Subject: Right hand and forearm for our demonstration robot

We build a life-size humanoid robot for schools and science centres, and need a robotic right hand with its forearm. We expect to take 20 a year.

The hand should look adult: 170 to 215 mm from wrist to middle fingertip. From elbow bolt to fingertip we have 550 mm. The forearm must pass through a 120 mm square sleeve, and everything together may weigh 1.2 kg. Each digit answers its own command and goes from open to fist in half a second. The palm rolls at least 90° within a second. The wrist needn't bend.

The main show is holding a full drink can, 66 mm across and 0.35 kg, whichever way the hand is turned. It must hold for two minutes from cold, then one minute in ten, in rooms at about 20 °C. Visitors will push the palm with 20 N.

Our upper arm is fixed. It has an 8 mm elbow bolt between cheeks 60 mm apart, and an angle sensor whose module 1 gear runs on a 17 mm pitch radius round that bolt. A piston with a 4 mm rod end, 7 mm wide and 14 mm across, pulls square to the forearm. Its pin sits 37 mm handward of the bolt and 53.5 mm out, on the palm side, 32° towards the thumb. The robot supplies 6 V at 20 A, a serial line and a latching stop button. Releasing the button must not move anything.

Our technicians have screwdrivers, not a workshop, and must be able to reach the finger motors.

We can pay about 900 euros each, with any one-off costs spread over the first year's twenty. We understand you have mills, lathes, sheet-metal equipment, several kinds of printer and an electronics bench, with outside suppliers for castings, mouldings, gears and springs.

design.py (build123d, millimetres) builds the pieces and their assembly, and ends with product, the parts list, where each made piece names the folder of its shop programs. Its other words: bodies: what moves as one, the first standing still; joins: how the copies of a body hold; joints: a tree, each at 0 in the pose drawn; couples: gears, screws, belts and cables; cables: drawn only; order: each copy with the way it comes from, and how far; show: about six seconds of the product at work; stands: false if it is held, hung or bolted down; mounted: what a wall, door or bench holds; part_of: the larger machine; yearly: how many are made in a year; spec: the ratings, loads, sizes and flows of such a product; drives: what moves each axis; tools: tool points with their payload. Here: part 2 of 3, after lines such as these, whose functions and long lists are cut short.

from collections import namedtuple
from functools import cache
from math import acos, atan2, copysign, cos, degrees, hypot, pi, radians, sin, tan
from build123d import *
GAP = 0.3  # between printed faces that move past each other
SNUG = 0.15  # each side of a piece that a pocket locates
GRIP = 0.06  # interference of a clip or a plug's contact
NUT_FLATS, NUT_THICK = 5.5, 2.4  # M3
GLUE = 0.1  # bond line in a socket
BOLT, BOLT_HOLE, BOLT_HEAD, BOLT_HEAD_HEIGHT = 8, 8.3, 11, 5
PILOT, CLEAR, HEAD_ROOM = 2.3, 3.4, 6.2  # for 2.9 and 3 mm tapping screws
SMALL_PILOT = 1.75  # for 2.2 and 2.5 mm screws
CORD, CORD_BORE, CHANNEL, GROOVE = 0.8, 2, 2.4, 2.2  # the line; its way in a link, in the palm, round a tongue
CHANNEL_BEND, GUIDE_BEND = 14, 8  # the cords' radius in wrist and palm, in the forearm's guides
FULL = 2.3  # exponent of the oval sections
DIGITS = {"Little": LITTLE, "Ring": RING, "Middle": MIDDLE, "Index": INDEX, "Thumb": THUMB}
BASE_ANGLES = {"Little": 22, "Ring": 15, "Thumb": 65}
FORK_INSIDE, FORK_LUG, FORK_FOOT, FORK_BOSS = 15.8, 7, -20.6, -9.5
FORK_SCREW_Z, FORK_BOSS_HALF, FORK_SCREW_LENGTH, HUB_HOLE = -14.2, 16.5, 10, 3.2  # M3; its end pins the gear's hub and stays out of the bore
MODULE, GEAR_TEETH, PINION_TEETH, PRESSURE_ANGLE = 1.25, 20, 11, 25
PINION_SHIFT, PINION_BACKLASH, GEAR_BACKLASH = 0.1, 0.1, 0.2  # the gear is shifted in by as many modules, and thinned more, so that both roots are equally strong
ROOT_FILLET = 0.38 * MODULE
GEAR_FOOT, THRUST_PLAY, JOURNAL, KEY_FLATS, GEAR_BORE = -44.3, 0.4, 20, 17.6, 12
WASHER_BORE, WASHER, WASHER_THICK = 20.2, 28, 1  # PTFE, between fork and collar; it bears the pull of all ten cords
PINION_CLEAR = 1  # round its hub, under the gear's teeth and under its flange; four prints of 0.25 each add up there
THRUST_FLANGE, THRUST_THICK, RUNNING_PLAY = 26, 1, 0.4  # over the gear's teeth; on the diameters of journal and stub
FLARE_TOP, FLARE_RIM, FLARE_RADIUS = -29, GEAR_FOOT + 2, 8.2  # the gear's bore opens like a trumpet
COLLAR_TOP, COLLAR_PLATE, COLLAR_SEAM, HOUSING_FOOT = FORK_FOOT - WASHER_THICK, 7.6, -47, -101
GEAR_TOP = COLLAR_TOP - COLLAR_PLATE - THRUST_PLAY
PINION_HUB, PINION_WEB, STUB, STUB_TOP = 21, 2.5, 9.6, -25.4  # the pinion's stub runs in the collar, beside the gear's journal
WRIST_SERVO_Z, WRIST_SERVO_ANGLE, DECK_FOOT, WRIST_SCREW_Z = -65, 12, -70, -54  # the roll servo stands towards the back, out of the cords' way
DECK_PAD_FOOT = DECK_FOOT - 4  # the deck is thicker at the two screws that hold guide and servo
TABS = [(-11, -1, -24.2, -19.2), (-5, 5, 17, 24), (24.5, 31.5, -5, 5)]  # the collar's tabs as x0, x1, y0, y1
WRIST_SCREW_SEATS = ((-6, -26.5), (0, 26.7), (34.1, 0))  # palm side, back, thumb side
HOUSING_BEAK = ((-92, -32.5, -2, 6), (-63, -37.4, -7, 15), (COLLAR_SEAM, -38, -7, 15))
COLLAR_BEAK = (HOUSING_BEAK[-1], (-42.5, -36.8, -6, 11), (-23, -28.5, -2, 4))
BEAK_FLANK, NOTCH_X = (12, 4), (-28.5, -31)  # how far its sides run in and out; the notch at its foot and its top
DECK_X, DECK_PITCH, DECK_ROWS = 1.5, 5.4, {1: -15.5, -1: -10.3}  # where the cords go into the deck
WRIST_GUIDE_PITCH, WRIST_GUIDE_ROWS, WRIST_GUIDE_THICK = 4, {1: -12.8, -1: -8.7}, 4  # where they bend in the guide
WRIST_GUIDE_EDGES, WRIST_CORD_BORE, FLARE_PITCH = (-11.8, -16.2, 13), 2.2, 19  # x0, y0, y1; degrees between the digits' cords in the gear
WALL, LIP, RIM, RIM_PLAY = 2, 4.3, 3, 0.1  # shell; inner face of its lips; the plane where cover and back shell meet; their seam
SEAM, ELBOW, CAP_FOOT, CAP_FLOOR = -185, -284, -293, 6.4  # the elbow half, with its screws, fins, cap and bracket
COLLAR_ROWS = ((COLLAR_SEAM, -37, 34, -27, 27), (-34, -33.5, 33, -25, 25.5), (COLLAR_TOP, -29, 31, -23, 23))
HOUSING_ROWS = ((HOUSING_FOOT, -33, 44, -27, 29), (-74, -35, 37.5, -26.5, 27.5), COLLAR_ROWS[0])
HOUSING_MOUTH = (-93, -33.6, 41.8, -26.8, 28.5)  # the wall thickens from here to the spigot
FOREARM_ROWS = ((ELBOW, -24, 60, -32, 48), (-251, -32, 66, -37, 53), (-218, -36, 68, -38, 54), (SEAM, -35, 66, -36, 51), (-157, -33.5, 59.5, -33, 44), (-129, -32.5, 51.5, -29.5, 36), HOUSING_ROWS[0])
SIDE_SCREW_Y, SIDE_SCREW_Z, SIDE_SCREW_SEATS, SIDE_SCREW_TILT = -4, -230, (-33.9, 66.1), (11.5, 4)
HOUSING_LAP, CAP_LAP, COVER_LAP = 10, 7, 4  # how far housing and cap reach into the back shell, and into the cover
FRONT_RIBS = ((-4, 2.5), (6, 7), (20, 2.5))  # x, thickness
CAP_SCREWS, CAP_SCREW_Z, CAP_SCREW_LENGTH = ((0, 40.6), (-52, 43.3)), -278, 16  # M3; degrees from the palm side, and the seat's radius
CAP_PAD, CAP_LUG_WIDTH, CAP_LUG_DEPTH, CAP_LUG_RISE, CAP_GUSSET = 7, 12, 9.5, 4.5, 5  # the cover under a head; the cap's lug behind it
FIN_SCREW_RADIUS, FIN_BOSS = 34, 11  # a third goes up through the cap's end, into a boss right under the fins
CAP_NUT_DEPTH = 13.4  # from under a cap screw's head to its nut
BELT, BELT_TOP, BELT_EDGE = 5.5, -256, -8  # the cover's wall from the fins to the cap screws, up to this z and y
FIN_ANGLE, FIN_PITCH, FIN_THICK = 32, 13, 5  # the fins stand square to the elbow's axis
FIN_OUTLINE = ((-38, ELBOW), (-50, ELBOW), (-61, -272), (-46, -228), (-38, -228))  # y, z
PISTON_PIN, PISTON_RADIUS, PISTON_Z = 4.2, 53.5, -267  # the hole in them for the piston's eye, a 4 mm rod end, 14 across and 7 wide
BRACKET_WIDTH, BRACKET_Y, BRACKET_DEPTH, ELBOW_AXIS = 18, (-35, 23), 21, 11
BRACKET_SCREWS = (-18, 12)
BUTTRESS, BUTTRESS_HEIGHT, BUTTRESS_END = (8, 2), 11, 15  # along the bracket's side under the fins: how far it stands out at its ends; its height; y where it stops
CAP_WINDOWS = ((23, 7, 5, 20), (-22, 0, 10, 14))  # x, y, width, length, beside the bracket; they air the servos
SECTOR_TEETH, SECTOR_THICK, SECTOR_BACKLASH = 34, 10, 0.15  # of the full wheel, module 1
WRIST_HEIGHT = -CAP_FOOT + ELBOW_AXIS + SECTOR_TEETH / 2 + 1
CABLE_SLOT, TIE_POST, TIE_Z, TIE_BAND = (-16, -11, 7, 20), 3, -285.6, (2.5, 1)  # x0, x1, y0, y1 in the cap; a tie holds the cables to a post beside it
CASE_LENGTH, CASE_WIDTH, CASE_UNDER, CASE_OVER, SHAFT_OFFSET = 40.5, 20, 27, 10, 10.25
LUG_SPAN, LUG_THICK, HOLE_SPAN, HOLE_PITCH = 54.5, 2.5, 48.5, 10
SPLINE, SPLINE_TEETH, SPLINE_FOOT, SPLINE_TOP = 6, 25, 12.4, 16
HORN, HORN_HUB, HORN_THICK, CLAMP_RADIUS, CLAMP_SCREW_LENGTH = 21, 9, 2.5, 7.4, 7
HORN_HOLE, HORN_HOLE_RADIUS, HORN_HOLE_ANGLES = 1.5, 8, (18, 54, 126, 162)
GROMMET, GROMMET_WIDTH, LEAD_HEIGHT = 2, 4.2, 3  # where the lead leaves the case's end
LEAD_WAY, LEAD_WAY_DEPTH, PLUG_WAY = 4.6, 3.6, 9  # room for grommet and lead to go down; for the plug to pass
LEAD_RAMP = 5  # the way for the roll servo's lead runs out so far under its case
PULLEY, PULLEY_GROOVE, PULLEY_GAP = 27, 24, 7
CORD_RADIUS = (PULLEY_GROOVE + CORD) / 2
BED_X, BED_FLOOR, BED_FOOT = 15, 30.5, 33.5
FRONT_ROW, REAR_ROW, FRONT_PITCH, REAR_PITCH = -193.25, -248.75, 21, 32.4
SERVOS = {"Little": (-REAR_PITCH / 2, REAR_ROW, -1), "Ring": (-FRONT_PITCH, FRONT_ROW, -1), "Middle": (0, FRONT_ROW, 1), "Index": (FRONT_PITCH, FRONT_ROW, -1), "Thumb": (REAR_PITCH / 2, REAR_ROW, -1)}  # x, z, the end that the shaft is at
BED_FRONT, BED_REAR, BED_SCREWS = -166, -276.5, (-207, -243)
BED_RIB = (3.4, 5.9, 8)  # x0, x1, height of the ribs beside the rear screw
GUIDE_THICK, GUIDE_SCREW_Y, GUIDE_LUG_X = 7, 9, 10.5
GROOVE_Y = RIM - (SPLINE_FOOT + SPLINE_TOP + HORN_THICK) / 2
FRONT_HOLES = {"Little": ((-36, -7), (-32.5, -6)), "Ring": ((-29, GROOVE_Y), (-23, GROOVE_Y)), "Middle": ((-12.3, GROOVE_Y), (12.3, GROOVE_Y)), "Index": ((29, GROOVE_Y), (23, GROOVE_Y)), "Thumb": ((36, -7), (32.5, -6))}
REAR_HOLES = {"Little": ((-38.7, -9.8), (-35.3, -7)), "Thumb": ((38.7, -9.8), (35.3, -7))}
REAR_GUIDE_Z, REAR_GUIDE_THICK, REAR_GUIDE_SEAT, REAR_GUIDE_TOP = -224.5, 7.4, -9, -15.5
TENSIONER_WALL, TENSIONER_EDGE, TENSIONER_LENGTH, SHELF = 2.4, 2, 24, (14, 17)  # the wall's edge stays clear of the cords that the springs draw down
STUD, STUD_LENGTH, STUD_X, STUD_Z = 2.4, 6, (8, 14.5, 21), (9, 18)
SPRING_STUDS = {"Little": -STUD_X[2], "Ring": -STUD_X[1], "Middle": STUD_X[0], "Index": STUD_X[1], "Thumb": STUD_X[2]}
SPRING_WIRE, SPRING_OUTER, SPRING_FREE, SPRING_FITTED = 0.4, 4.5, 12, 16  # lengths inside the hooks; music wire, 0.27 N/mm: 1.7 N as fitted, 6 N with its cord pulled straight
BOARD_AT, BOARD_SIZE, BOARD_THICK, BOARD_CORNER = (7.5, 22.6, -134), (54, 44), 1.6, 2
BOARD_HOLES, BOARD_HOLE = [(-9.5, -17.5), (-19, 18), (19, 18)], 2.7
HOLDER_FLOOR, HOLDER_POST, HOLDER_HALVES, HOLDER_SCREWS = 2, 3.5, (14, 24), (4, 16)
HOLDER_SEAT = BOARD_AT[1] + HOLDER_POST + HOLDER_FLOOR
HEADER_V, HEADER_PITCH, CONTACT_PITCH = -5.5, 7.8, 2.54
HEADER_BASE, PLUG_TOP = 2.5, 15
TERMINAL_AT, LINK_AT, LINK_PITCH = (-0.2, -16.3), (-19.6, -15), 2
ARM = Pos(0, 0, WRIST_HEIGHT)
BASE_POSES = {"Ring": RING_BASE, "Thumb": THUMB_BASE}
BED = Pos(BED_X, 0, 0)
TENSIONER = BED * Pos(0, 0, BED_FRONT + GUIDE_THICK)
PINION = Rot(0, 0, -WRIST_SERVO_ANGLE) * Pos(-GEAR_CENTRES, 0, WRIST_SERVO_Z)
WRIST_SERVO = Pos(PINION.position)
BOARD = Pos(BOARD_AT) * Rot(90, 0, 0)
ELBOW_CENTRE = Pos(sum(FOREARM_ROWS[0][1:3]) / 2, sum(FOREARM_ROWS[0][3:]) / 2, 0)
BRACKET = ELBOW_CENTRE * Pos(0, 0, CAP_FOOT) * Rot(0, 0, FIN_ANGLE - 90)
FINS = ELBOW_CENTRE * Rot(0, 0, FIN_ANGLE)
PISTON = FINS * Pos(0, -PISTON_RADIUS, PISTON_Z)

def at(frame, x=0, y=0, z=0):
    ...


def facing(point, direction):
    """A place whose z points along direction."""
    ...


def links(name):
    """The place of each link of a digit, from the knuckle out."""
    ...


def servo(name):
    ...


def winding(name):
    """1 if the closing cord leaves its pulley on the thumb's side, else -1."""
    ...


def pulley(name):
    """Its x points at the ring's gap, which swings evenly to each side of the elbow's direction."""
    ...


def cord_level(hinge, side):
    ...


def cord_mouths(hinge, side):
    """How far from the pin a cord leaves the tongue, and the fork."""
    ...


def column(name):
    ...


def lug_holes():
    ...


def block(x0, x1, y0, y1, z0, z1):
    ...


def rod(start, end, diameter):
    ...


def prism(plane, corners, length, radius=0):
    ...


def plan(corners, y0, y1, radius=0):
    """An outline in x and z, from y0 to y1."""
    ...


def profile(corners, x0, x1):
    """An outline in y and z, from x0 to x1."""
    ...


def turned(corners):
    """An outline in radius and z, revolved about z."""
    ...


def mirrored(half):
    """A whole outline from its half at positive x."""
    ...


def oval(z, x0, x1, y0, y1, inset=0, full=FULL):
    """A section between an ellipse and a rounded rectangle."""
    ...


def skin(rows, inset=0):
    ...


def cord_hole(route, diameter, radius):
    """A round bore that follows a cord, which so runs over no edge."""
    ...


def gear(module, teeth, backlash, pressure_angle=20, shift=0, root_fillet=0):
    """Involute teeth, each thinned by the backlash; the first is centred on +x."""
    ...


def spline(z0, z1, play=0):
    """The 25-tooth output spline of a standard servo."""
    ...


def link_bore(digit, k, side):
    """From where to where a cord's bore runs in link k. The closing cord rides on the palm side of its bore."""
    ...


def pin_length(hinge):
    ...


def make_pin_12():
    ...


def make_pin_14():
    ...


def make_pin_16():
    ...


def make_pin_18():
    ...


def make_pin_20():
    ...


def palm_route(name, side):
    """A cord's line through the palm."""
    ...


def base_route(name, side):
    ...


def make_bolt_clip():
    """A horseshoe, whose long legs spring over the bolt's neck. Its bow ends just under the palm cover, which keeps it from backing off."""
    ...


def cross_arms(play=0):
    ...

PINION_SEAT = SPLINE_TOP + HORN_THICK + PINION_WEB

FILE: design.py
def make_wrist_pinion():
    """Its hub takes the arms of the servo's horn, and one screw holds both to the shaft."""
    foot, teeth_top, top = (z - WRIST_SERVO_Z for z in (GEAR_FOOT - PINION_CLEAR, GEAR_TOP - THRUST_THICK - PINION_CLEAR, STUB_TOP))
    with BuildPart() as part:
        extrude(Pos(0, 0, foot) * gear(MODULE, PINION_TEETH, PINION_BACKLASH, PRESSURE_ANGLE, PINION_SHIFT, ROOT_FILLET), amount=teeth_top - foot)
        add(rod((0, 0, SPLINE_TOP), (0, 0, foot), PINION_HUB))
        add(turned([(0, teeth_top), (STUB / 2, teeth_top), (STUB / 2, top - 0.6), (STUB / 2 - 0.6, top), (0, top)]))
        add(cross_arms(0.1), mode=Mode.SUBTRACT)
        with Locations((0, 0, top)):
            CounterBoreHole(CLEAR / 2, HEAD_ROOM / 2, top - PINION_SEAT)
    return part.part


def wrist_screws():
    """Seat and outward direction of the three screws that hold the collar."""
    return [facing((x, y, WRIST_SCREW_Z), direction) for (x, y), direction in zip(WRIST_SCREW_SEATS, ((0, -1, 0), (0, 1, 0), (1, 0, 0)))]


def beak(rows):
    run, spread = BEAK_FLANK
    return Solid.make_loft([Wire.make_polygon([(x, y0, z), (x, y1, z), (x + run, y1 + spread, z), (x + run, y0 - spread, z)]) for z, x, y0, y1 in rows], ruled=True)


def running_bore(diameter, z0, z1):
    """With a lead-in from below."""
    radius = (diameter + RUNNING_PLAY) / 2
    return turned([(0, z0), (radius + 0.4, z0), (radius, z0 + 0.4), (radius, z1), (0, z1)])


def make_wrist_collar():
    underside = COLLAR_TOP - COLLAR_PLATE
    with BuildPart() as part:
        add(skin(COLLAR_ROWS))
        chamfer(part.faces().sort_by(Axis.Z)[-1].edges(), 1.2)
        add(beak(COLLAR_BEAK))
        add(skin(COLLAR_ROWS, WALL) & block(-50, 50, -50, 50, COLLAR_SEAM, underside), mode=Mode.SUBTRACT)
        for x0, x1, y0, y1 in TABS:
            outward = (x0, x1 + 5, y0, y1) if x0 > 0 else (x0, x1, y0 - 5 * (y0 < 0), y1 + 5 * (y0 > 0))
            add(block(*outward, COLLAR_SEAM, underside) & skin(COLLAR_ROWS, 1))
            add(block(x0, x1, y0, y1, WRIST_SCREW_Z - 5, COLLAR_SEAM))
        chamfer([edge for face in part.faces().group_by(Axis.Z)[0] for edge in face.edges()], 0.6)
        add(plan([(-45, COLLAR_SEAM), (NOTCH_X[0], COLLAR_SEAM), (NOTCH_X[1], COLLAR_BEAK[1][0]), (-45, COLLAR_BEAK[1][0])], -30, 30), mode=Mode.SUBTRACT)
        add([running_bore(JOURNAL, underside, COLLAR_TOP), PINION * Pos(0, 0, -WRIST_SERVO_Z) * running_bore(STUB, underside, STUB_TOP + 0.8)], mode=Mode.SUBTRACT)
        for k, frame in enumerate(wrist_screws()):
            add(rod(at(frame), at(frame, z=-11), PILOT if k else SMALL_PILOT), mode=Mode.SUBTRACT)
    return part.part


def wrist_route(name, side):
    """A cord's line: into the deck, its bend in the guide, the gear's rim, where the opening cords lie between the closing ones."""
    return [Vector(DECK_X + column(name) * DECK_PITCH, DECK_ROWS[side], DECK_FOOT), Vector((column(name) + side / 4) * WRIST_GUIDE_PITCH, WRIST_GUIDE_ROWS[side], WRIST_SERVO_Z + CASE_OVER + 1), in_gear(name, side, FLARE_RADIUS, FLARE_RIM)]


def in_gear(name, side, radius, z):
    """Where a cord lies on the gear's bore."""
    return at(Rot(0, 0, (column(name) + side / 4) * FLARE_PITCH), 0, CORD / 2 + 0.05 - radius, z)


def wrist_holes():
    """Deck and guide are cut by the same ten bores."""
    routes = [wrist_route(name, side) for name in DIGITS for side in (-1, 1)]
    return [cord_hole([entry + (entry - bend).normalized(), bend, rim], WRIST_CORD_BORE, CHANNEL_BEND) for entry, bend, rim in routes]


def wrist_guide_outline(play=0):
    (x0, y0, y1), x1 = WRIST_GUIDE_EDGES, at(WRIST_SERVO, SHAFT_OFFSET + LUG_SPAN / 2).X
    return [(x0 - play, y0 - play), (x1 - 5 + play, y0 - play), (x1 + play, y0 + 8), (x1 + play, y1 + play), (x0 - play, y1 + play)]


def spigot_into_shell(end, way_in, lap):
    """What the wrist housing and the elbow cap push into the forearm: a long lap for the back shell's glue, a short one for the cover."""
    z = end[0]
    cone = Solid.make_loft([oval(*end, WALL + 0.2), oval(z + way_in * lap, *end[1:], WALL + 0.5)])
    return cone - rim_room(z - lap, z + lap) - slab(*sorted((z + way_in * COVER_LAP, z + way_in * lap)), y1=RIM)


def make_wrist_housing():
    foot, half, side = HOUSING_ROWS[0][1:], CASE_LENGTH / 2 + SNUG, CASE_WIDTH / 2 + SNUG
    lug_end, lug_side, case_top = LUG_SPAN / 2 + SNUG, CASE_WIDTH / 2 - 0.5, WRIST_SERVO_Z + CASE_OVER
    middle = WRIST_SERVO * Pos(SHAFT_OFFSET, 0, 0)
    with BuildPart() as part:
        add([skin(HOUSING_ROWS), beak(HOUSING_BEAK)])
        add(skin(HOUSING_ROWS, WALL) & block(-50, 50, -50, 50, HOUSING_MOUTH[0], DECK_FOOT), mode=Mode.SUBTRACT)
        add(spigot_into_shell(HOUSING_ROWS[0], -1, HOUSING_LAP))
        add(Solid.make_loft([oval(HOUSING_FOOT - HOUSING_LAP, *foot, LIP), oval(HOUSING_FOOT + 3, *foot, LIP), oval(*HOUSING_MOUTH, WALL - 0.2)], ruled=True), mode=Mode.SUBTRACT)
        add(middle * block(half, lug_end + WALL, -lug_side, lug_side, DECK_PAD_FOOT - WRIST_SERVO_Z, 0))
        add(middle * block(-half, half, -side, side, -CASE_UNDER - GAP, 0), mode=Mode.SUBTRACT)
        rise, hub_room, hub_floor = COLLAR_SEAM - WRIST_SERVO_Z, PINION_HUB / 2 + PINION_CLEAR, SPLINE_TOP - PINION_CLEAR
        add(middle * profile([(-side, 0), (side, 0), (side, rise - 0.8), (side + 0.8, rise), (-side - 0.8, rise), (-side, rise - 0.8)], -half, half), mode=Mode.SUBTRACT)
        add(middle * prism(Plane.XY, [(-lug_end, -lug_side), (lug_end, -lug_side), (lug_end, lug_side), (-lug_end, lug_side)], rise, 1.5), mode=Mode.SUBTRACT)
        groove = -CASE_LENGTH / 2 - LEAD_WAY_DEPTH
        add(middle * plan([(-half, 0), (groove, 0), (groove, 1 - CASE_UNDER), (-half, -CASE_UNDER - LEAD_RAMP)], -LEAD_WAY / 2, LEAD_WAY / 2), mode=Mode.SUBTRACT)  # lets the grommet pass, and turns the lead inwards under it
        add(prism(Plane.XY.offset(case_top - 0.2), wrist_guide_outline(SNUG), COLLAR_SEAM - case_top + 0.2), mode=Mode.SUBTRACT)  # locates the guide
        add(WRIST_SERVO * turned([(0, hub_floor - hub_room), (hub_room, hub_floor), (hub_room, rise), (0, rise)]), mode=Mode.SUBTRACT)  # room for the pinion's hub
        for x0, x1, y0, y1 in TABS:
            add(block(x0 - SNUG, x1 + SNUG, y0 - SNUG, y1 + SNUG, DECK_FOOT, COLLAR_SEAM), mode=Mode.SUBTRACT)
        for corners in ([(8, 16.5), (20, 16.5), (16, 20), (8, 22.5)], [(-8, 16.5), (-8, 22.5), (-18, 20), (-22, 16.5)], [(-15, -9), (-29, -9), (-22, -17.5), (-15, -20.5)]):
            add(prism(Plane.XY.offset(DECK_FOOT), corners, COLLAR_SEAM - DECK_FOOT, 1), mode=Mode.SUBTRACT)
        add(wrist_holes(), mode=Mode.SUBTRACT)
        with Locations(*[wrist_route(name, way_round)[0] for name in DIGITS for way_round in (-1, 1)]):
            Cone(WRIST_CORD_BORE / 2 + 0.8, WRIST_CORD_BORE / 2 - 0.7, 3, align=(Align.CENTER, Align.CENTER, Align.MIN), mode=Mode.SUBTRACT)
        for spots, pilot, end in ((lug_holes()[:2], SMALL_PILOT, DECK_FOOT - 1), (lug_holes()[2:], PILOT, DECK_PAD_FOOT)):
            with Locations(*[at(WRIST_SERVO, x, y) for x, y in spots]):
                Hole(pilot / 2, WRIST_SERVO_Z - end)
        palm, back, side = wrist_screws()
        add(palm * turned([(0, 1), (2.6, 1), (2.6, 0), (2.5, 0), (1.4, -1.1), (1.4, -8.5), (0, -8.5)]), mode=Mode.SUBTRACT)
        for frame in (back, side):
            add(frame * turned([(0, 2), (HEAD_ROOM / 2, 2), (HEAD_ROOM / 2, 0), (CLEAR / 2, 0), (CLEAR / 2, -4), (0, -4)]), mode=Mode.SUBTRACT)
    return part.part


def make_wrist_guide():
    """Lies on the roll servo and turns the cords towards the gear's bore."""
    foot, middle = WRIST_SERVO_Z + CASE_OVER, WRIST_SERVO * Pos(SHAFT_OFFSET, 0, 0)
    with BuildPart() as part:
        add(prism(Plane.XY.offset(foot), wrist_guide_outline(), WRIST_GUIDE_THICK, 1))
        add(middle * block(CASE_LENGTH / 2 + GAP, LUG_SPAN / 2, -8, 8, LUG_THICK, CASE_OVER))
        with Locations(*[at(WRIST_SERVO, x, y) for x, y in lug_holes()[2:]]):
            Hole(CLEAR / 2)
        add(wrist_holes(), mode=Mode.SUBTRACT)
    return part.part


# ---- Forearm shells; each stands on end in the printer
def slab(z0, z1, y0=-60, y1=70):
    return block(-60, 90, y0, y1, z0, z1)


def back_section(z, x0, x1, y0, y1):
    """The back shell's wall, with a ledge and a tall lip along each rim."""
    x, y, a, b = (x0 + x1) / 2, (y0 + y1) / 2, (x1 - x0) / 2, (y1 - y0) / 2
    reach = lambda inset, level: (a - inset) * (1 - abs((level - y) / (b - inset)) ** FULL) ** (1 / FULL)

    def wall(inset, level):
        first, points = atan2((level - y) / (b - inset), reach(inset, level) / (a - inset)), []
        for k in range(13):
            c, s = cos(turn := first + (pi - 2 * first) * k / 12), sin(turn)
            size = (abs(c) ** FULL + abs(s) ** FULL) ** (-1 / FULL)
            points.append((x + (a - inset) * size * c, y + (b - inset) * size * s, z))
        return Edge.make_spline(points, parameters=list(range(13)))

    def rim(side):
        spot = lambda inset, level: (x + side * reach(inset, level), level, z)
        outside, inside = [spot(WALL + 0.25, level) for level in (RIM, RIM - 6, RIM - 13)], [spot(LIP, level) for level in (RIM - 13, RIM - 5, RIM + 3)]
        return [Edge.make_line(spot(0, RIM), outside[0]), Edge.make_spline(outside), Edge.make_line(outside[2], inside[0]), Edge.make_spline(inside), Edge.make_line(inside[2], spot(WALL, RIM + 6))]

    return Wire([wall(0, RIM), *rim(-1), wall(WALL, RIM + 6), *rim(1)])


@cache
def back_shell():
    """Its lip locates the cover, and rises to a lug at each side screw."""
    level, lug = RIM - 3, SIDE_SCREW_Y - 5.5
    with BuildPart() as part:
        add(Solid.make_loft([back_section(*row) for row in FOREARM_ROWS]))
        add(profile([(-20, ELBOW - 1), (level, ELBOW - 1), (level, SIDE_SCREW_Z - 24), (lug, SIDE_SCREW_Z - 3), (lug, SIDE_SCREW_Z + 3), (level, SIDE_SCREW_Z + 24), (level, HOUSING_FOOT + 1), (-20, HOUSING_FOOT + 1)], -60, 90), mode=Mode.SUBTRACT)
    return part.part


@cache
def cover_shell():
    return (skin(FOREARM_ROWS) - skin(FOREARM_ROWS, WALL)) & slab(ELBOW, HOUSING_FOOT - 0.2, -60, RIM - RIM_PLAY)


def rim_room(z0, z1):
    """Spigots and laps stop short of the rim's lip."""
    return slab(z0, z1, RIM - 3.4, RIM + 6.4)


def seam_band(y0, y1):
    """The flange on a rear section, and its lap that the front section is glued over."""
    seam = FOREARM_ROWS[3]
    below, above = [[edge + shift for edge, shift in zip(seam, shifts)] for shifts in ((-8, -0.3, 1.3, -0.7, 1.3), (4, 0.2, -0.9, 0.4, -0.9))]
    flange = Solid.make_loft([oval(*below, 1.3), oval(*seam, 1)], ruled=True) & slab(SEAM - 7, SEAM, y0, y1)
    lap = Solid.make_loft([oval(*seam, WALL + 0.2), oval(*above, WALL + 0.4)], ruled=True) & slab(SEAM, SEAM + 4, y0, y1)
    bore = Solid.make_loft([oval(*below, 1), oval(SEAM - 3, *seam[1:], LIP - 0.3), oval(*above, LIP)], ruled=True)
    return [flange - bore, lap - bore]


def side_screws():
    """Square to the wall."""
    return [facing((x, SIDE_SCREW_Y, SIDE_SCREW_Z), (copysign(1, x), *[-tan(radians(tilt)) for tilt in SIDE_SCREW_TILT])) for x in SIDE_SCREW_SEATS]


NUT_DEPTH = 4.6  # from under a side screw's head to its nut


def lap_socket(end, way_in, lap):
    """The back shell flares from each end, so its wall is filled out to a straight socket for the glue."""
    z = end[0]
    bore = Solid.make_loft([oval(*end, WALL + 0.05), oval(z + way_in * lap, *end[1:], WALL + 0.35)])
    return (skin(FOREARM_ROWS, 1.2) & slab(*sorted((z, z + way_in * lap)), RIM + 6.4)) - bore


def make_rear_shell():
    with BuildPart() as part:
        add([back_shell() & slab(ELBOW, SEAM), lap_socket(FOREARM_ROWS[0], 1, CAP_LAP)])
        for piece in seam_band(RIM + 6.4, 70):
            add(piece)
        ribs = [profile([(60, ELBOW + CAP_LAP + 0.5), (46, ELBOW + CAP_LAP + 0.5), (BED_FOOT, ELBOW + CAP_LAP + 13), (BED_FOOT, SEAM), (60, SEAM)], BED_X + x - half, BED_X + x + half) for x, half in ((0, 3.5), (-20, 1), (20, 1))]
        add([rib & skin(FOREARM_ROWS, 1.2) for rib in ribs])  # the bed lies on these
        add([rod((BED_X, BED_FOOT, z), (BED_X, BED_FOOT + 11, z), PILOT) for z in BED_SCREWS], mode=Mode.SUBTRACT)
        for frame in side_screws():
            add(frame * turned([(0, -3.3), (7.2, -3.3), (4.4, -NUT_DEPTH - NUT_THICK), (0, -NUT_DEPTH - NUT_THICK)]) & slab(ELBOW, SEAM, SIDE_SCREW_Y - 4))
            with BuildSketch(Plane(frame).offset(-NUT_DEPTH)):
                RegularPolygon(NUT_FLATS / 2 + GLUE, 6, major_radius=False)
            extrude(amount=-4, mode=Mode.SUBTRACT)
            add(rod(at(frame), at(frame, z=-9), CLEAR), mode=Mode.SUBTRACT)
    return part.part

def holder_screws():
    """On the middle rib."""
    return [BOARD * Pos(FRONT_RIBS[1][0] - BOARD_AT[0], -v, -HOLDER_POST) for v in HOLDER_SCREWS]


def make_front_shell():
    """The bed's front end lies on its ribs, and their shoulders take the cords' pull off the bed's screws."""
    end = HOUSING_FOOT - HOUSING_LAP - 0.5
    outline = [(60, SEAM + 4.5), (48, SEAM + 4.5), (BED_FOOT, SEAM + 11), (BED_FOOT, BED_FRONT), (HOLDER_SEAT, BED_FRONT), (HOLDER_SEAT, end - 3), (HOLDER_SEAT + 3, end), (60, end)]
    with BuildPart() as part:
        add([back_shell() & slab(SEAM, HOUSING_FOOT), lap_socket(HOUSING_ROWS[0], -1, HOUSING_LAP)])
        add([profile(outline, x - thick / 2, x + thick / 2) & skin(FOREARM_ROWS, 1) for x, thick in FRONT_RIBS])
        add([rod(at(frame), at(frame, z=-10.2), PILOT) for frame in holder_screws()], mode=Mode.SUBTRACT)
    return part.part


def cap_screws():
    """Seat and outward direction of the screws that tie the cover to the elbow cap: two into the cap's lugs, then the one under the fins."""
    return [*[ELBOW_CENTRE * Rot(0, 0, angle) * Pos(0, -seat, CAP_SCREW_Z) * Rot(90, 0, 0) for angle, seat in CAP_SCREWS], FINS * Pos(0, -FIN_SCREW_RADIUS, CAP_FOOT) * Rot(180, 0, 0)]


def cap_nut_pocket():
    """Behind a cap screw's seat."""
    with BuildPart() as part:
        with BuildSketch(Plane.XY.offset(-CAP_NUT_DEPTH)):
            RegularPolygon(NUT_FLATS / 2 + GLUE, 6, major_radius=False)
        extrude(amount=-7)
    return part.part


def screw_seat(depth):
    """A spot face and a clearance hole."""
    return turned([(0, 3), (HEAD_ROOM / 2, 3), (HEAD_ROOM / 2, 0), (CLEAR / 2, 0), (CLEAR / 2, -depth), (0, -depth)])


def make_rear_cover():
    """The elbow's piston pulls on its fins, and a thick belt leads that pull to the three cap screws. The arm hangs straight before the cover is taken off."""
    half, (*lugs, under_fins) = CAP_LUG_WIDTH / 2, cap_screws()
    with BuildPart() as part:
        add(cover_shell() & slab(ELBOW, SEAM))
        for piece in seam_band(-60, RIM - 3.4):
            add(piece)
        add((skin(FOREARM_ROWS, 1.4) - skin(FOREARM_ROWS, BELT)) & slab(ELBOW, BELT_TOP, -60, BELT_EDGE))
        add(profile([(-60, BELT_TOP - 2), (-31, BELT_TOP - 2), (-32.5, -218), (-30.5, SEAM), (-60, SEAM)], BED_X - 1, BED_X + 1) & skin(FOREARM_ROWS, 1.2))
        add([frame * block(-half, half, ELBOW - CAP_SCREW_Z, CAP_LUG_RISE, -CAP_PAD, -3) for frame in lugs])
        boss = prism(Plane.XY.offset(ELBOW), mirrored([(1.5 * FIN_BOSS, -FIN_SCREW_RADIUS - FIN_BOSS), (FIN_BOSS / 3, FIN_BOSS / 2 - FIN_SCREW_RADIUS)]), CAP_SCREW_Z + CAP_LUG_RISE - ELBOW)
        add((FINS * boss) & skin(FOREARM_ROWS, 3))
        for x in (-FIN_PITCH / 2, FIN_PITCH / 2):
            add(FINS * profile(FIN_OUTLINE, x - FIN_THICK / 2, x + FIN_THICK / 2) - skin(FOREARM_ROWS, 1))
        add(rod(at(PISTON, -FIN_PITCH), at(PISTON, FIN_PITCH), PISTON_PIN), mode=Mode.SUBTRACT)
        add([frame * screw_seat(CAP_PAD) for frame in lugs], mode=Mode.SUBTRACT)
        add([under_fins * screw_seat(CAP_NUT_DEPTH), under_fins * cap_nut_pocket()], mode=Mode.SUBTRACT)
        add([frame * screw_seat(4) for frame in side_screws()], mode=Mode.SUBTRACT)
    return part.part


def make_front_cover():
    with BuildPart() as part:
        add(cover_shell() & slab(SEAM, HOUSING_FOOT))
        add(profile([(-60, SEAM + 4.5), (-34, SEAM + 4.5), (-29, SEAM + 12), (-25, HOUSING_FOOT - 8), (-60, HOUSING_FOOT - 8)], BED_X - 1, BED_X + 1) & skin(FOREARM_ROWS, 1.2))
    return part.part


def bracket_key(play=0):
    return profile([(-7 - play, -0.01), (5 + play, -0.01), (2 + play, 3), (-4 - play, 3)], -4 - play, 4 + play)


def make_elbow_cap():
    end, floor = FOREARM_ROWS[0][1:], CAP_FOOT + CAP_FLOOR
    half, foot, inner = CAP_LUG_WIDTH / 2, floor - CAP_SCREW_Z, -CAP_PAD - CAP_LUG_DEPTH
    *lugs, under_fins = cap_screws()
    lug = [(foot, -3), (ELBOW - CAP_SCREW_Z, -3), (ELBOW - CAP_SCREW_Z, -CAP_PAD), (CAP_LUG_RISE - 0.6, -CAP_PAD), (CAP_LUG_RISE, -CAP_PAD - 0.6), (CAP_LUG_RISE, inner), (foot + CAP_GUSSET, inner), (foot, inner - CAP_GUSSET)]
    with BuildPart() as part:
        add(Solid.make_loft([oval(CAP_FOOT, *end, 3), oval(CAP_FOOT + 3.5, *end, 0.4), oval(ELBOW, *end)], ruled=True))
        add(spigot_into_shell(FOREARM_ROWS[0], 1, CAP_LAP))
        add(Solid.make_loft([oval(floor, *end, LIP + 0.6), oval(ELBOW + CAP_LAP, *end, LIP)]), mode=Mode.SUBTRACT)
        add(slab(ELBOW, ELBOW + CAP_LAP, y1=BELT_EDGE + GAP), mode=Mode.SUBTRACT)  # the lap makes way for the cover's belt
        add(rod(at(under_fins, z=-CAP_FLOOR), at(under_fins, z=CAP_FOOT - ELBOW), FIN_BOSS))
        add(rod(at(under_fins), at(under_fins, z=CAP_FOOT - ELBOW), CLEAR), mode=Mode.SUBTRACT)
        for frame in lugs:  # each lug lies against a pad of the cover, and has a nut in its back
            add(frame * profile(lug, -half, half))
            add([rod(at(frame), at(frame, z=inner), CLEAR), frame * cap_nut_pocket()], mode=Mode.SUBTRACT)
        with BuildSketch(Plane(BRACKET)):
            for x, y, width, length in CAP_WINDOWS:
                with Locations((x, y)):
                    RectangleRounded(width, length, 1)
        extrude(amount=CAP_FLOOR, mode=Mode.SUBTRACT)
        with Locations(*[at(BRACKET, 0, y) for y in BRACKET_SCREWS]):
            Hole(CLEAR / 2, CAP_FLOOR)
        add(BRACKET * bracket_key(0.15), mode=Mode.SUBTRACT)
        x0, x1, y0, y1 = CABLE_SLOT
        add(prism(Plane.XY.offset(CAP_FOOT), [(x0, y0), (x1, y0), (x1, y1), (x0, y1)], CAP_FLOOR, 1.5), mode=Mode.SUBTRACT)
        neck, back = TIE_Z + TIE_BAND[0] + 0.2, x1 + TIE_POST
        add(plan([(x1, floor), (back, floor), (back, neck), (back + 1, neck + 1), (back + 1, neck + 2), (x1, neck + 2)], y0 + 1, y1 - 1))
    return part.part


def make_elbow_bracket():
    """The elbow's 8 mm bolt passes through it; the sector turns the upper arm's potentiometer. The piston that holds the elbow is pinned between the cover's fins."""
    half, (y0, y1) = BRACKET_WIDTH / 2, BRACKET_Y
    with BuildPart() as part:
        add(plan(mirrored([(half, 0), (half, 3 - BRACKET_DEPTH), (half - 3, -BRACKET_DEPTH)]), y0, y1))
        with BuildSketch(Plane.XZ.offset(-y0)):
            add(Pos(0, -ELBOW_AXIS) * Rot(0, 0, -90) * gear(1, SECTOR_TEETH, SECTOR_BACKLASH))
            Polygon(*mirrored([(11, 0), (11.6, -22), (14, -30)]), align=None, mode=Mode.INTERSECT)
        extrude(amount=-SECTOR_THICK)
        add(prism(Plane.XY.offset(-BUTTRESS_HEIGHT), [(0, y0), (half + BUTTRESS[0], y0), (half + BUTTRESS[1], y0 + 2 * SECTOR_THICK), (half + BUTTRESS[1], BUTTRESS_END), (0, BUTTRESS_END)], BUTTRESS_HEIGHT))
        add(bracket_key())
        add(rod((0, y0, -ELBOW_AXIS), (0, y1, -ELBOW_AXIS), BOLT_HOLE), mode=Mode.SUBTRACT)
        with Locations(*[(0, y, 0) for y in BRACKET_SCREWS]):
            Hole(PILOT / 2, ELBOW_AXIS)
    return part.part


# ---- Servo bed and guides
GUIDE_LUG = (4, 14, 21)  # width, y0, y1


def make_servo_bed():
    room, floor = CASE_LENGTH / 2 + GAP, BED_FLOOR
    wide, narrow = FRONT_PITCH + CASE_WIDTH / 2, REAR_PITCH / 2 + CASE_WIDTH / 2
    with BuildPart() as part:
        add(plan(mirrored([(wide, BED_FRONT), (wide, REAR_ROW + room), (narrow, BED_REAR + 7), (narrow - 1, BED_REAR)]), floor, BED_FOOT))
        add(block(-wide, wide, RIM, floor, FRONT_ROW + room, BED_FRONT))
        add(prism(Plane.XY.offset(REAR_ROW + room), mirrored([(wide, RIM), (wide, 13), (14, floor)]), FRONT_ROW - REAR_ROW - 2 * room))  # undercut for the leads
        add(block(-5, 5, REAR_GUIDE_SEAT, RIM, REAR_GUIDE_Z - 3.5, REAR_GUIDE_Z + 3.5))
        for side in (-1, 1):
            x = side * REAR_PITCH / 2
            add(block(x - 9, x + 9, RIM, floor, BED_REAR, REAR_ROW - room))
            add(block(*sorted((side * BED_RIB[0], side * BED_RIB[1])), floor - BED_RIB[2], floor, BED_REAR, REAR_ROW + room))
            add(block(x - 7, x + 7, floor, BED_FOOT, REAR_ROW - 14, REAR_ROW + 14), mode=Mode.SUBTRACT)
            width, y0, y1 = GUIDE_LUG
            add(block(side * GUIDE_LUG_X - width / 2 - 0.15, side * GUIDE_LUG_X + width / 2 + 0.15, y0 - 0.15, y1 + 0.15, FRONT_ROW + room, BED_FRONT), mode=Mode.SUBTRACT)
        for x, z, end in SERVOS.values():  # each servo's lead and grommet go down a slot in the end wall, or a groove in the middle one
            depth = LEAD_WAY_DEPTH if z == FRONT_ROW and end < 0 else 8
            add(block(x - LEAD_WAY / 2, x + LEAD_WAY / 2, RIM, floor, *sorted((z + end * CASE_LENGTH / 2, z + end * (CASE_LENGTH / 2 + depth)))), mode=Mode.SUBTRACT)
        eaves = (PLUG_WAY - LEAD_WAY) / 2
        add(prism(Plane.XY.offset(FRONT_ROW + room), mirrored([(LEAD_WAY / 2, floor - PLUG_WAY), (PLUG_WAY / 2, floor - PLUG_WAY + eaves), (PLUG_WAY / 2, floor)]), BED_FRONT - FRONT_ROW - room), mode=Mode.SUBTRACT)  # the middle servo's plug passes under the front guide
        add([BED.inverse() * servo(name) * rod((x, y, 0), (x, y, -8), PILOT) for name in SERVOS for x, y in lug_holes()], mode=Mode.SUBTRACT)
        add(rod((0, REAR_GUIDE_SEAT, REAR_GUIDE_Z), (0, REAR_GUIDE_SEAT + 8, REAR_GUIDE_Z), PILOT), mode=Mode.SUBTRACT)
        with Locations(*[facing((0, floor, z), (0, -1, 0)) for z in BED_SCREWS]):
            CounterSinkHole(CLEAR / 2, 3, 4, 90)
    return part.part


def deck_entry(name, side):
    return wrist_route(name, side)[0]


def guide_points(name, side):
    """The middles of a cord's holes in the rear and the front guide."""
    return [at(BED, *holes[name][side > 0], z) for holes, z in ((REAR_HOLES, REAR_GUIDE_Z), (FRONT_HOLES, BED_FRONT + GUIDE_THICK / 2)) if name in holes]


def spring(name):
    """On its stud, with z towards the opening cord, which it draws aside."""
    stud, start, end = at(TENSIONER, SPRING_STUDS[name], sum(SHELF) / 2, STUD_Z[0] + STUD_LENGTH / 2), guide_points(name, 1)[-1], deck_entry(name, 1)
    aim = start + (end - start) * ((stud.Z - start.Z) / (end.Z - start.Z)) - stud
    return Plane(origin=stud, x_dir=Vector(0, 0, 1).cross(aim), z_dir=aim).location


def departure(name, side):
    """Which way round a cord lies on its pulley, and the angle from the ring's gap at which it leaves."""
    hand, aim = -side * winding(name), at(pulley(name).inverse(), *guide_points(name, side)[0])
    return hand, (hand * atan2(aim.Y, aim.X)) % (2 * pi) - acos(CORD_RADIUS / hypot(aim.X, aim.Y))


def forearm_route(name, side):
    """A cord's line from its pulley to the wrist."""
    hand, angle = departure(name, side)
    hook = [at(spring(name), z=SPRING_FITTED - (STUD + CORD) / 2 - 0.1)] if side > 0 else []
    return [at(pulley(name), CORD_RADIUS * cos(angle), hand * CORD_RADIUS * sin(angle), RIM - GROOVE_Y), *guide_points(name, side), *hook, deck_entry(name, side)]


def guide_holes(holes, z):
    """The bores of the guide whose origin lies at z."""
    bores = []
    for name in holes:
        for side in (-1, 1):
            k = 1 + (holes is FRONT_HOLES and name in REAR_HOLES)
            before, corner, after = (point - at(BED, z=z) for point in forearm_route(name, side)[k - 1 : k + 2])
            bores.append(cord_hole([corner + (before - corner).normalized() * 9, corner, corner + (after - corner).normalized() * 9], CORD_BORE, GUIDE_BEND))
    return bores


def make_front_guide():
    width, y0, y1 = GUIDE_LUG
    with BuildPart() as part:
        add(prism(Plane.XY, mirrored([(31, -16.5), (38.5, -10.5), (38.5, -3.5), (14, 22)]), GUIDE_THICK, 2))
        with Locations(*[(x, (y0 + y1) / 2, 0) for x in (-GUIDE_LUG_X, GUIDE_LUG_X)]):
            Box(width, y1 - y0, 5, align=(Align.CENTER, Align.CENTER, Align.MAX))
        chamfer([edge for face in part.faces().group_by(Axis.Z)[0] for edge in face.edges()], 0.5)
        add(guide_holes(FRONT_HOLES, BED_FRONT), mode=Mode.SUBTRACT)
        with Locations((0, GUIDE_SCREW_Y, 0)):
            Hole(PILOT / 2)
    return part.part


def make_rear_guide():
    with BuildPart() as part:
        add(prism(Plane.XY.offset(-REAR_GUIDE_THICK / 2), mirrored([(34, REAR_GUIDE_TOP), (41.3, -12.5), (41.3, -7.3), (37.5, -4), (29, -4), (26, -7.3), (10, -7.3), (8, -3), (5.15, -3), (5.15, REAR_GUIDE_SEAT)]), REAR_GUIDE_THICK))  # the cheeks straddle the bed's post
        add(guide_holes(REAR_HOLES, REAR_GUIDE_Z), mode=Mode.SUBTRACT)
        add(rod((0, REAR_GUIDE_TOP, 0), (0, REAR_GUIDE_SEAT, 0), CLEAR), mode=Mode.SUBTRACT)
    return part.part


def make_tensioner():
    """A shelf under the cords, with ten studs. Five carry the springs that keep each digit's loop of cord taut."""
    top, bottom = SHELF
    with BuildPart() as part:
        add(plan(mirrored([(32, 0), (26, TENSIONER_LENGTH)]), top, bottom))
        add(block(-32, 32, TENSIONER_EDGE, top, 0, TENSIONER_WALL) & plan(mirrored([(32, 0), (26, TENSIONER_LENGTH)]), TENSIONER_EDGE, top))
        for side in (-1, 1):
            cheek = plan([(side * 32, 0), (side * 26, TENSIONER_LENGTH), (side * 24, TENSIONER_LENGTH), (side * 30, 0)], TENSIONER_EDGE, top)
            add(cheek & profile([(TENSIONER_EDGE, 0), (TENSIONER_EDGE, TENSIONER_WALL), (top, STUD_Z[1] - 2), (top, 0)], -40, 40))
            for x, z in [(x, z) for row, z in enumerate(STUD_Z) for x in STUD_X[row:]]:
                add(block(side * x - 2.5, side * x + 2.5, top, bottom, z, z + STUD_LENGTH), mode=Mode.SUBTRACT)
                add(rod((side * x, (top + bottom) / 2, z), (side * x, (top + bottom) / 2, z + STUD_LENGTH), STUD))
        with Locations((0, GUIDE_SCREW_Y, 0)):
            Hole(CLEAR / 2, TENSIONER_WALL)
    return part.part


def clamp_spots():
    return [(0, side * CLAMP_RADIUS) for side in (-1, 1)]


def make_pulley_ring():
    """The cords lie in its groove. In its gap each goes up through a hole of the horn and is knotted there; a screw clamps the knot's tail."""
    top, middle, rim, floor, bore = SPLINE_TOP + HORN_THICK, RIM - GROOVE_Y, PULLEY / 2, PULLEY_GROOVE / 2, HORN_HUB / 2 + 0.15
    foot = top - CLAMP_SCREW_LENGTH
    with BuildPart() as part:
        with BuildSketch(Plane.XZ):
            Polygon((bore, foot + 1.2), (bore + 1.2, foot), (rim, foot), (rim, middle - 2.7), (floor, middle - 0.45), (floor, middle + 0.45), (rim, middle + 2), (rim, top), (HORN / 2 + 0.15, top), (HORN / 2 + 0.15, SPLINE_TOP), (bore, SPLINE_TOP), align=None)
        revolve(axis=Axis.Z)
        add(block(HORN_HOLE_RADIUS - HORN_HOLE, PULLEY, -PULLEY_GAP / 2, PULLEY_GAP / 2, foot, top), mode=Mode.SUBTRACT)
        with Locations(*[(x, y, SPLINE_TOP) for x, y in clamp_spots()]):
            Hole(SMALL_PILOT / 2)
    return part.part


# ---- Controller
def board_outline(margin=0):
    u, v = BOARD_SIZE[0] / 2 + margin, BOARD_SIZE[1] / 2 + margin
    return mirrored([(u - BOARD_CORNER, -v), (u, BOARD_CORNER - v), (u, v - BOARD_CORNER), (u - BOARD_CORNER, v)])


def make_board_holder():
    (front, rear), v = HOLDER_HALVES, BOARD_SIZE[1] / 2
    with BuildPart() as part:
        add(prism(Plane.XY.offset(-HOLDER_POST - HOLDER_FLOOR), mirrored([(rear, -v), (rear, -v / 2), (front, v - 1)]), HOLDER_FLOOR, 2))
        with Locations(*[(u, -v, 0) for u, v in BOARD_HOLES]):
            Cylinder(2.8, HOLDER_POST, align=(Align.CENTER, Align.CENTER, Align.MAX))
            Hole(SMALL_PILOT / 2)
        with Locations(*[BOARD.inverse() * frame for frame in holder_screws()]):
            Hole(CLEAR / 2)
    return part.part


def make_servo_board():
    with BuildPart() as part:
        with BuildSketch():
            Polygon(*board_outline(), align=None)
            with Locations(*[(u, -v) for u, v in BOARD_HOLES]):
                Circle(BOARD_HOLE / 2, mode=Mode.SUBTRACT)
        extrude(amount=BOARD_THICK)
    return part.part


CHANNELS = ["Little", "Ring", "Wrist", "Middle", "Index", "Thumb"]


def header_u(name):
    return (CHANNELS.index(name) - (len(CHANNELS) - 1) / 2) * HEADER_PITCH


def header(name):
    return BOARD * Pos(header_u(name), -HEADER_V, BOARD_THICK) * Rot(0, 0, 90)


def contacts(z0, z1, size=0.64):
    return [block(k * CONTACT_PITCH - size / 2, k * CONTACT_PITCH + size / 2, -size / 2, size / 2, z0, z1) for k in (-1, 0, 1)]


# ---- Bought parts
def make_servo_header():
    """Three pins at 2.54. The supply is the middle one, so a plug that is turned round does no harm."""
    with BuildPart() as part:
        add(block(-3.9, 3.9, -2.9, 2.9, 0, HEADER_BASE))
        add(block(-2.5, 2.5, -2.9, -1.5, HEADER_BASE, 11))
        add(contacts(HEADER_BASE, 10))
    return part.part


def make_servo_plug():
    with BuildPart() as part:
        add(block(-3.9, 3.9, -1.4, 1.4, HEADER_BASE, PLUG_TOP))
        add(contacts(HEADER_BASE, 10.5, 0.64 - GRIP), mode=Mode.SUBTRACT)
    return part.part


def make_servo_case():
    with BuildPart() as part:
        with BuildSketch(Plane.XY.offset(-CASE_UNDER)):
            with Locations((SHAFT_OFFSET, 0)):
                RectangleRounded(CASE_LENGTH, CASE_WIDTH, 1.2)
        extrude(amount=CASE_UNDER + CASE_OVER)
        with BuildSketch():
            with Locations((SHAFT_OFFSET, 0)):
                RectangleRounded(LUG_SPAN, CASE_WIDTH - 1.5, 2)
            with Locations(*lug_holes()):
                Circle(2, mode=Mode.SUBTRACT)
        extrude(amount=LUG_THICK)
        with Locations((SHAFT_OFFSET - CASE_LENGTH / 2, 0, LEAD_HEIGHT - CASE_UNDER)):
            Box(GROMMET, GROMMET_WIDTH, 4, align=(Align.MAX, Align.CENTER, Align.CENTER))
        add(turned([(0, CASE_OVER), (6.5, CASE_OVER), (6.5, CASE_OVER + 1.2), (5, CASE_OVER + 1.2), (5, CASE_OVER + 2), (0, CASE_OVER + 2)]))
        with Locations((0, 0, CASE_OVER + 2)):
            Hole(SPLINE / 2 + 0.03, 5)
    return part.part


def make_servo_shaft():
    with BuildPart() as part:
        add(rod((0, 0, CASE_OVER - 3), (0, 0, SPLINE_FOOT), SPLINE))
        add(spline(SPLINE_FOOT, SPLINE_TOP))
        with Locations((0, 0, SPLINE_TOP)):
            Hole(1.5, 7)
    return part.part


def make_servo_horn():
    top = SPLINE_TOP + HORN_THICK
    with BuildPart() as part:
        add(turned([(1.6, SPLINE_FOOT), (HORN_HUB / 2, SPLINE_FOOT), (HORN_HUB / 2, SPLINE_TOP), (HORN / 2, SPLINE_TOP), (HORN / 2, top), (1.6, top)]))
        add(spline(SPLINE_FOOT, SPLINE_TOP, 0.01), mode=Mode.SUBTRACT)
        with Locations(*[(x, y, top) for x, y in clamp_spots()]):
            Hole(1.2)
        with Locations(*[Rot(0, 0, side * angle) * Pos(HORN_HOLE_RADIUS, 0, top) for angle in HORN_HOLE_ANGLES for side in (-1, 1)]):
            Hole(HORN_HOLE / 2)
    return part.part


def make_cross_horn():
    with BuildPart() as part:
        add([rod((0, 0, SPLINE_FOOT), (0, 0, SPLINE_TOP), HORN_HUB), cross_arms()])
        add(spline(SPLINE_FOOT, SPLINE_TOP, 0.01), mode=Mode.SUBTRACT)
        with Locations((0, 0, SPLINE_TOP)):
            Hole(1.6)
    return part.part


def make_cord_spring():
    mean, inside = (SPRING_OUTER - SPRING_WIRE) / 2, SPRING_OUTER / 2 - SPRING_WIRE
    low, high = inside - STUD / 2, SPRING_FITTED - STUD / 2 - inside
    with BuildPart() as part:
        with BuildSketch(Plane.XY.offset(low + mean + GAP)):
            Circle(SPRING_OUTER / 2)
            Circle(inside, mode=Mode.SUBTRACT)
        extrude(amount=high - low - 2 * (mean + GAP))
        with Locations((0, 0, low), (0, 0, high)):
            Torus(mean, SPRING_WIRE / 2, rotation=(90, 0, 0))
        with Locations((0, 0, low + mean + GAP), (0, 0, high - mean - GAP)):
            Box(2 * mean, 0.7, 0.7)
    return part.part


def make_thrust_washer():
    with BuildPart() as part:
        with BuildSketch():
            Circle(WASHER / 2)
            Circle(WASHER_BORE / 2, mode=Mode.SUBTRACT)
        extrude(amount=WASHER_THICK)
    return part.part


def make_cable_tie():
    (x0, x1, y0, y1), (width, thick) = CABLE_SLOT, TIE_BAND
    x0, x1, y0, y1 = x1 - LINK, x1 + TIE_POST, y0 + 1, y1 - 1
    with BuildPart() as part:
        with BuildSketch(Plane.XY.offset(TIE_Z)):
            with Locations(((x0 + x1) / 2, (y0 + y1) / 2)):
                RectangleRounded(x1 - x0 + 2 * thick, y1 - y0 + 2 * thick, thick)
                Rectangle(x1 - x0, y1 - y0, mode=Mode.SUBTRACT)
            with Locations((x1 + thick, (y0 + y1) / 2)):
                Rectangle(3, 4.5, align=(Align.MIN, Align.CENTER))
        extrude(amount=width)
    return part.part


def make_supply_plug():
    """XT60, lying on its side; the wires go in at x = 0."""
    with BuildPart() as part:
        add(profile([(-8, 0), (5, 0), (8, 2.5), (8, 5.5), (5, 8), (-8, 8)], -16, 0))
    return part.part


def make_link_plug():
    with BuildPart() as part:
        add(block(-14, 0, -7.5, 7.5, 0, 5.5))
        add(block(-12, -3, -2.5, 2.5, 5.5, 7))  # its latch
    return part.part


def cross_recess(top, size):
    return [block(-size, size, -0.35, 0.35, top - size, top), block(-0.35, 0.35, -size, size, top - size, top)]


def screw(outline):
    with BuildPart() as part:
        add(turned(outline))
        for slot in cross_recess(max(z for _, z in outline), max(r for r, _ in outline) / 2):
            add(slot, mode=Mode.SUBTRACT)
    return part.part


def make_tapping_screw(d, length):
    head, high = 0.95 * d, 0.83 * d
    return screw([(0, -length), (0.1 * d, -length), (d / 2, 0.8 * d - length), (d / 2, 0), (head, 0), (head, 0.55 * high), (0.65 * head, high), (0, high)])


def make_countersunk_screw(d, length):
    return screw([(0, -length), (0.1, -length), (d / 2, 1.2 * d - length), (d / 2, -d / 2), (d, 0), (0, 0)])


def make_machine_screw(length):
    return screw([(0, -length), (1.15, -length), (1.5, 0.35 - length), (1.5, 0), (2.8, 0), (2.8, 1.1), (1.6, 2.4), (0, 2.4)])


def make_clamp_screw():
    return screw([(0, -CLAMP_SCREW_LENGTH), (0.4, -CLAMP_SCREW_LENGTH), (1.1, 1 - CLAMP_SCREW_LENGTH), (1.1, 0), (2.8, 0), (2.8, 0.5), (2, 0.6), (1.5, 1.9), (0, 1.9)])


def make_nut():
    with BuildPart() as part:
        with BuildSketch():
            RegularPolygon(NUT_FLATS / 2, 6, major_radius=False)
            Circle(1.5, mode=Mode.SUBTRACT)
        extrude(amount=NUT_THICK)
    return part.part


def pins(length):
    """The places of the pins of one length, by digit and hinge."""
    return {(name, k): links(name)[k] for name, digit in DIGITS.items() for k, hinge in enumerate(digit.hinges) if pin_length(hinge) == length}


# ---- Cords and leads; a corner is a body, a point of the arm, and a bend radius
def lay(diameter, finish, corners):
    """A cable that runs straight between its corners and round each at that corner's radius."""
    points = [Vector(point) for _, point, _ in corners]
    runs = [b - a for a, b in zip(points, points[1:])]
    through = [(corners[0][0], points[0], runs[0])]
    for k in range(1, len(runs)):
        before, after = runs[k - 1], runs[k]
        reach = min(max(0.25, corners[k][2] * tan(radians(before.get_angle(after)) / 2)), before.length * (0.98 if k == 1 else 0.49), after.length * (0.98 if k == len(runs) - 1 else 0.49))
        through += [(corners[k][0], points[k] - before.normalized() * reach, before), (corners[k][0], points[k] + after.normalized() * reach, after)]
    through.append((corners[-1][0], points[-1], runs[-1]))
    return {"d": diameter, "finish": finish, "through": [[body, list(at(ARM, *point)), list(run.normalized())] for body, point, run in through]}


def link_bodies(name):
    return [f"{name.lower()} {link}" for link in (("proximal", "distal") if name == "Thumb" else ("proximal", "medial", "distal"))]


def carrier(name):
    return f"{name.lower()} base" if name in BASE_ANGLES else "hand"


def cord_in_forearm(name, side):
    """From the clamp screw down through the horn, round the pulley, through the guides, and for an opening cord through its spring's hook."""
    frame, body, (hand, last) = pulley(name), f"{name.lower()} pulley", departure(name, side)
    radius, level, top = CORD_RADIUS + 0.05, RIM - GROOVE_Y, SPLINE_TOP + HORN_THICK + CORD / 2
    spot = lambda reach, angle, z: at(frame, reach * cos(angle), hand * reach * sin(angle), z)
    hole, first = radians(HORN_HOLE_ANGLES[0]), radians(13)
    steps = max(1, round((last - first) / radians(30)))
    step = (last - first) / steps
    anchor = [(body, point, 0.6) for point in (at(frame, 3, hand * (CLAMP_RADIUS - 1.5), top), spot(HORN_HOLE_RADIUS, hole, top + 0.2), spot(HORN_HOLE_RADIUS, hole, level), spot(radius + 0.1, first, level))]
    wrap = [("forearm" if k == steps - 1 else body, spot(radius / cos(step / 2), first + step * (k + 0.5), level), radius) for k in range(steps)]
    guides = guide_points(name, side)
    return [*anchor, *wrap, *[("forearm", point, GUIDE_BEND) for point in guides], *[("forearm", point, 0.6) for point in forearm_route(name, side)[1 + len(guides) : -1]]]


def cord_in_wrist(name, side):
    """Through deck, guide and gear, and over the spacer. A closing cord lies along the gear's bore; an opening cord crosses it to the back."""
    entry, bend, rim = wrist_route(name, side)
    low, high = (in_gear(name, side, GEAR_BORE / 2, z) for z in ((FLARE_TOP + FLARE_RIM) / 2, FORK_BOSS - 2.5))
    if side > 0:
        rim, low, high = in_gear(name, side, FLARE_RADIUS - 0.4, FLARE_RIM), in_gear(name, side, GEAR_BORE / 2 - CORD, low.Z), Vector(high.X * 1.2, 2, high.Z)
    palm = palm_route(name, side)[0]
    over = Vector(high.X + (palm.X - high.X) * high.Z / (high.Z - palm.Z), side * (BOLT_HEAD / 2 + CORD / 2 + 0.2), -0.5)
    return [("forearm", entry, 4), ("forearm", bend, CHANNEL_BEND), ("forearm", rim, 6), ("forearm", low, 30), ("hand", high, 6), ("hand", over, 6)]


def cord_in_hand(name, side):
    digit, frames, bodies = DIGITS[name], links(name), [carrier(name), *link_bodies(name)]
    route = palm_route(name, side)
    corners = [("hand", point, CHANNEL_BEND if 0 < k < len(route) - 1 else 3) for k, point in enumerate(route)]
    if name in BASE_ANGLES:
        corners += [(bodies[0], at(BASE_POSES.get(name, Pos()), *point), CHANNEL_BEND if k else 3) for k, point in enumerate(base_route(name, side))]
    corners.pop()
    for k, (hinge, frame) in enumerate(zip(digit.hinges, frames)):
        angle, level, (near, far) = digit.closed * hinge.angle, cord_level(hinge, side), cord_mouths(hinge, side)[:: -1 if k else 1]
        corners.append((bodies[k], at(frame * Rot(-angle, 0, 0), 0, level, -near), 3))
        if angle and side > 0:
            corners.append((bodies[k + 1], at(frame * Rot(-angle / 2, 0, 0), 0, hinge.arm / cos(radians(angle / 2)), 0), hinge.arm))
        corners.append((bodies[k + 1], at(frame, 0, level, far), 3))
    _, y, z = link_bore(digit, len(frames) - 1, side)[1]
    return [*corners, (bodies[-1], at(frames[-1], 0, y, z - 0.5), 3), (bodies[-1], at(frames[-1], 0, side * CORD / 2, z + 2), 0)]


def cord(name, side):
    return lay(CORD, "ivory plastic", cord_in_forearm(name, side) + cord_in_wrist(name, side) + cord_in_hand(name, side))


LEAD, LEAD_BEND = 1.2, 4.2  # a flat three-core lead's thickness; each is 320 long, and what is spare lies folded beside the bed

LEAD_WAYS = {  # from each servo to the controller, about the bed's centre line
    "Little": [(-16.2, 27, -281.5), (-28.3, 26, -281.5), (-29.5, 26, -262), (-35, 25, -215), (-35.5, 20, -160), (-36, 10, -128.5)],
    "Ring": [(-21, 27, -221), (-33.5, 22, -221), (-33.5, 19, -160), (-33, 13, -137), (-31, 3.5, -134)],
    "Wrist": [(-46.55, 4, -89), (-46.4, 4, -91.3), (-41, 3, -99), (-16, 1.5, -116)],
    "Middle": [(0, 26.5, -169), (0, 25, -161), (33, 23, -161), (33, 10, -136), (30, 1, -124), (4, 1, -124)],
    "Index": [(21, 27, -221), (33.5, 22, -221), (35.5, 17, -160), (31, 9, -139), (25, 4.5, -134), (12, 3, -134)],
    "Thumb": [(16.2, 27, -281.5), (30, 26, -281.5), (31, 26, -262), (37, 25, -215), (38, 12, -160), (33, 2, -137), (30, 2, -128.5)],
}


def lead(name):
    start = at(WRIST_SERVO if name == "Wrist" else servo(name), SHAFT_OFFSET - CASE_LENGTH / 2 - GROMMET, 0, LEAD_HEIGHT - CASE_UNDER)  # the roll servo's lead folds down at once
    points = [start, *[at(BED, *point) for point in LEAD_WAYS[name]], *[at(header(name), z=PLUG_TOP + rise) for rise in (LEAD_BEND + 0.3, 0)]]
    return lay(LEAD, "orange plastic", [("forearm", point, LEAD_BEND) for point in points])


WIRE, LINK = 3, 3.5  # silicone wire of 1.5 mm2; the five-core link cable
SUPPLY_PLUG, LINK_PLUG = Pos(-40, 6, -WRIST_HEIGHT), Pos(-40, 24, -WRIST_HEIGHT)  # they hang out at the elbow, and meet the upper arm's harness


def trunk(diameter, finish, start, way_along, slot_y, plug):
    """From the controller along the little finger's side of the bed, and out through the elbow cap."""
    x = CABLE_SLOT[1] - diameter / 2
    points = [*start, *way_along, (x, slot_y, ELBOW + 12), (x, slot_y, plug.Z), plug]
    return lay(diameter, finish, [("forearm", point, 3 * diameter) for point in points])


def supply_wire(side):
    """Plus is 1, minus -1."""
    u, v = TERMINAL_AT
    start = [at(BOARD, u + side * CONTACT_PITCH, -v + run, BOARD_THICK + 4) for run in (4, 17 + 2 * side)]
    along = [(-24.5 - side, 9 - 2 * side, start[1].Z), (-27, 9 - 2 * side, -160), (-25, 10 - 2 * side, -235)]
    return trunk(WIRE, "red rubber" if side > 0 else "black rubber", start, along, 11.3 - 1.7 * side, at(SUPPLY_PLUG, 0, -3.6 * side, 4))


def link_cable():
    start = [at(BOARD, LINK_AT[0], -LINK_AT[1], BOARD_THICK + rise) for rise in (6, 18)]
    return trunk(LINK, "black rubber", start, [(-22.5, 1, -136), (-23, 14.5, -165), (-23, 16, -235)], 16.8, at(LINK_PLUG, z=2.75))


UP, PALMWARD, BACKWARD = (0, 0, 1), (0, -1, 0), (0, 1, 0)
PIN_LENGTHS = sorted({pin_length(hinge) for digit in DIGITS.values() for hinge in digit.hinges})

if __name__ == "__main__":
    little, ring, middle, index, thumb = ([ARM * frame for frame in links(name)] for name in DIGITS)
    case, shaft, horn, ring_pulley, clip, nut = make_servo_case(), make_servo_shaft(), make_servo_horn(), make_pulley_ring(), make_bolt_clip(), make_nut()
    tapping, long_tapping, small_tapping = make_tapping_screw(2.9, 9.5), make_tapping_screw(2.9, 22), make_tapping_screw(2.2, 6.5)
    cord_spring, long_machine_screw = make_cord_spring(), make_machine_screw(FORK_SCREW_LENGTH)
    bed_screw, machine_screw, clamp_screw, socket, plug = make_countersunk_screw(3, 12), make_machine_screw(8), make_clamp_screw(), make_servo_header(), make_servo_plug()
    pin_12, pin_14, pin_16, pin_18, pin_20 = make_pin_12(), make_pin_14(), make_pin_16(), make_pin_18(), make_pin_20()
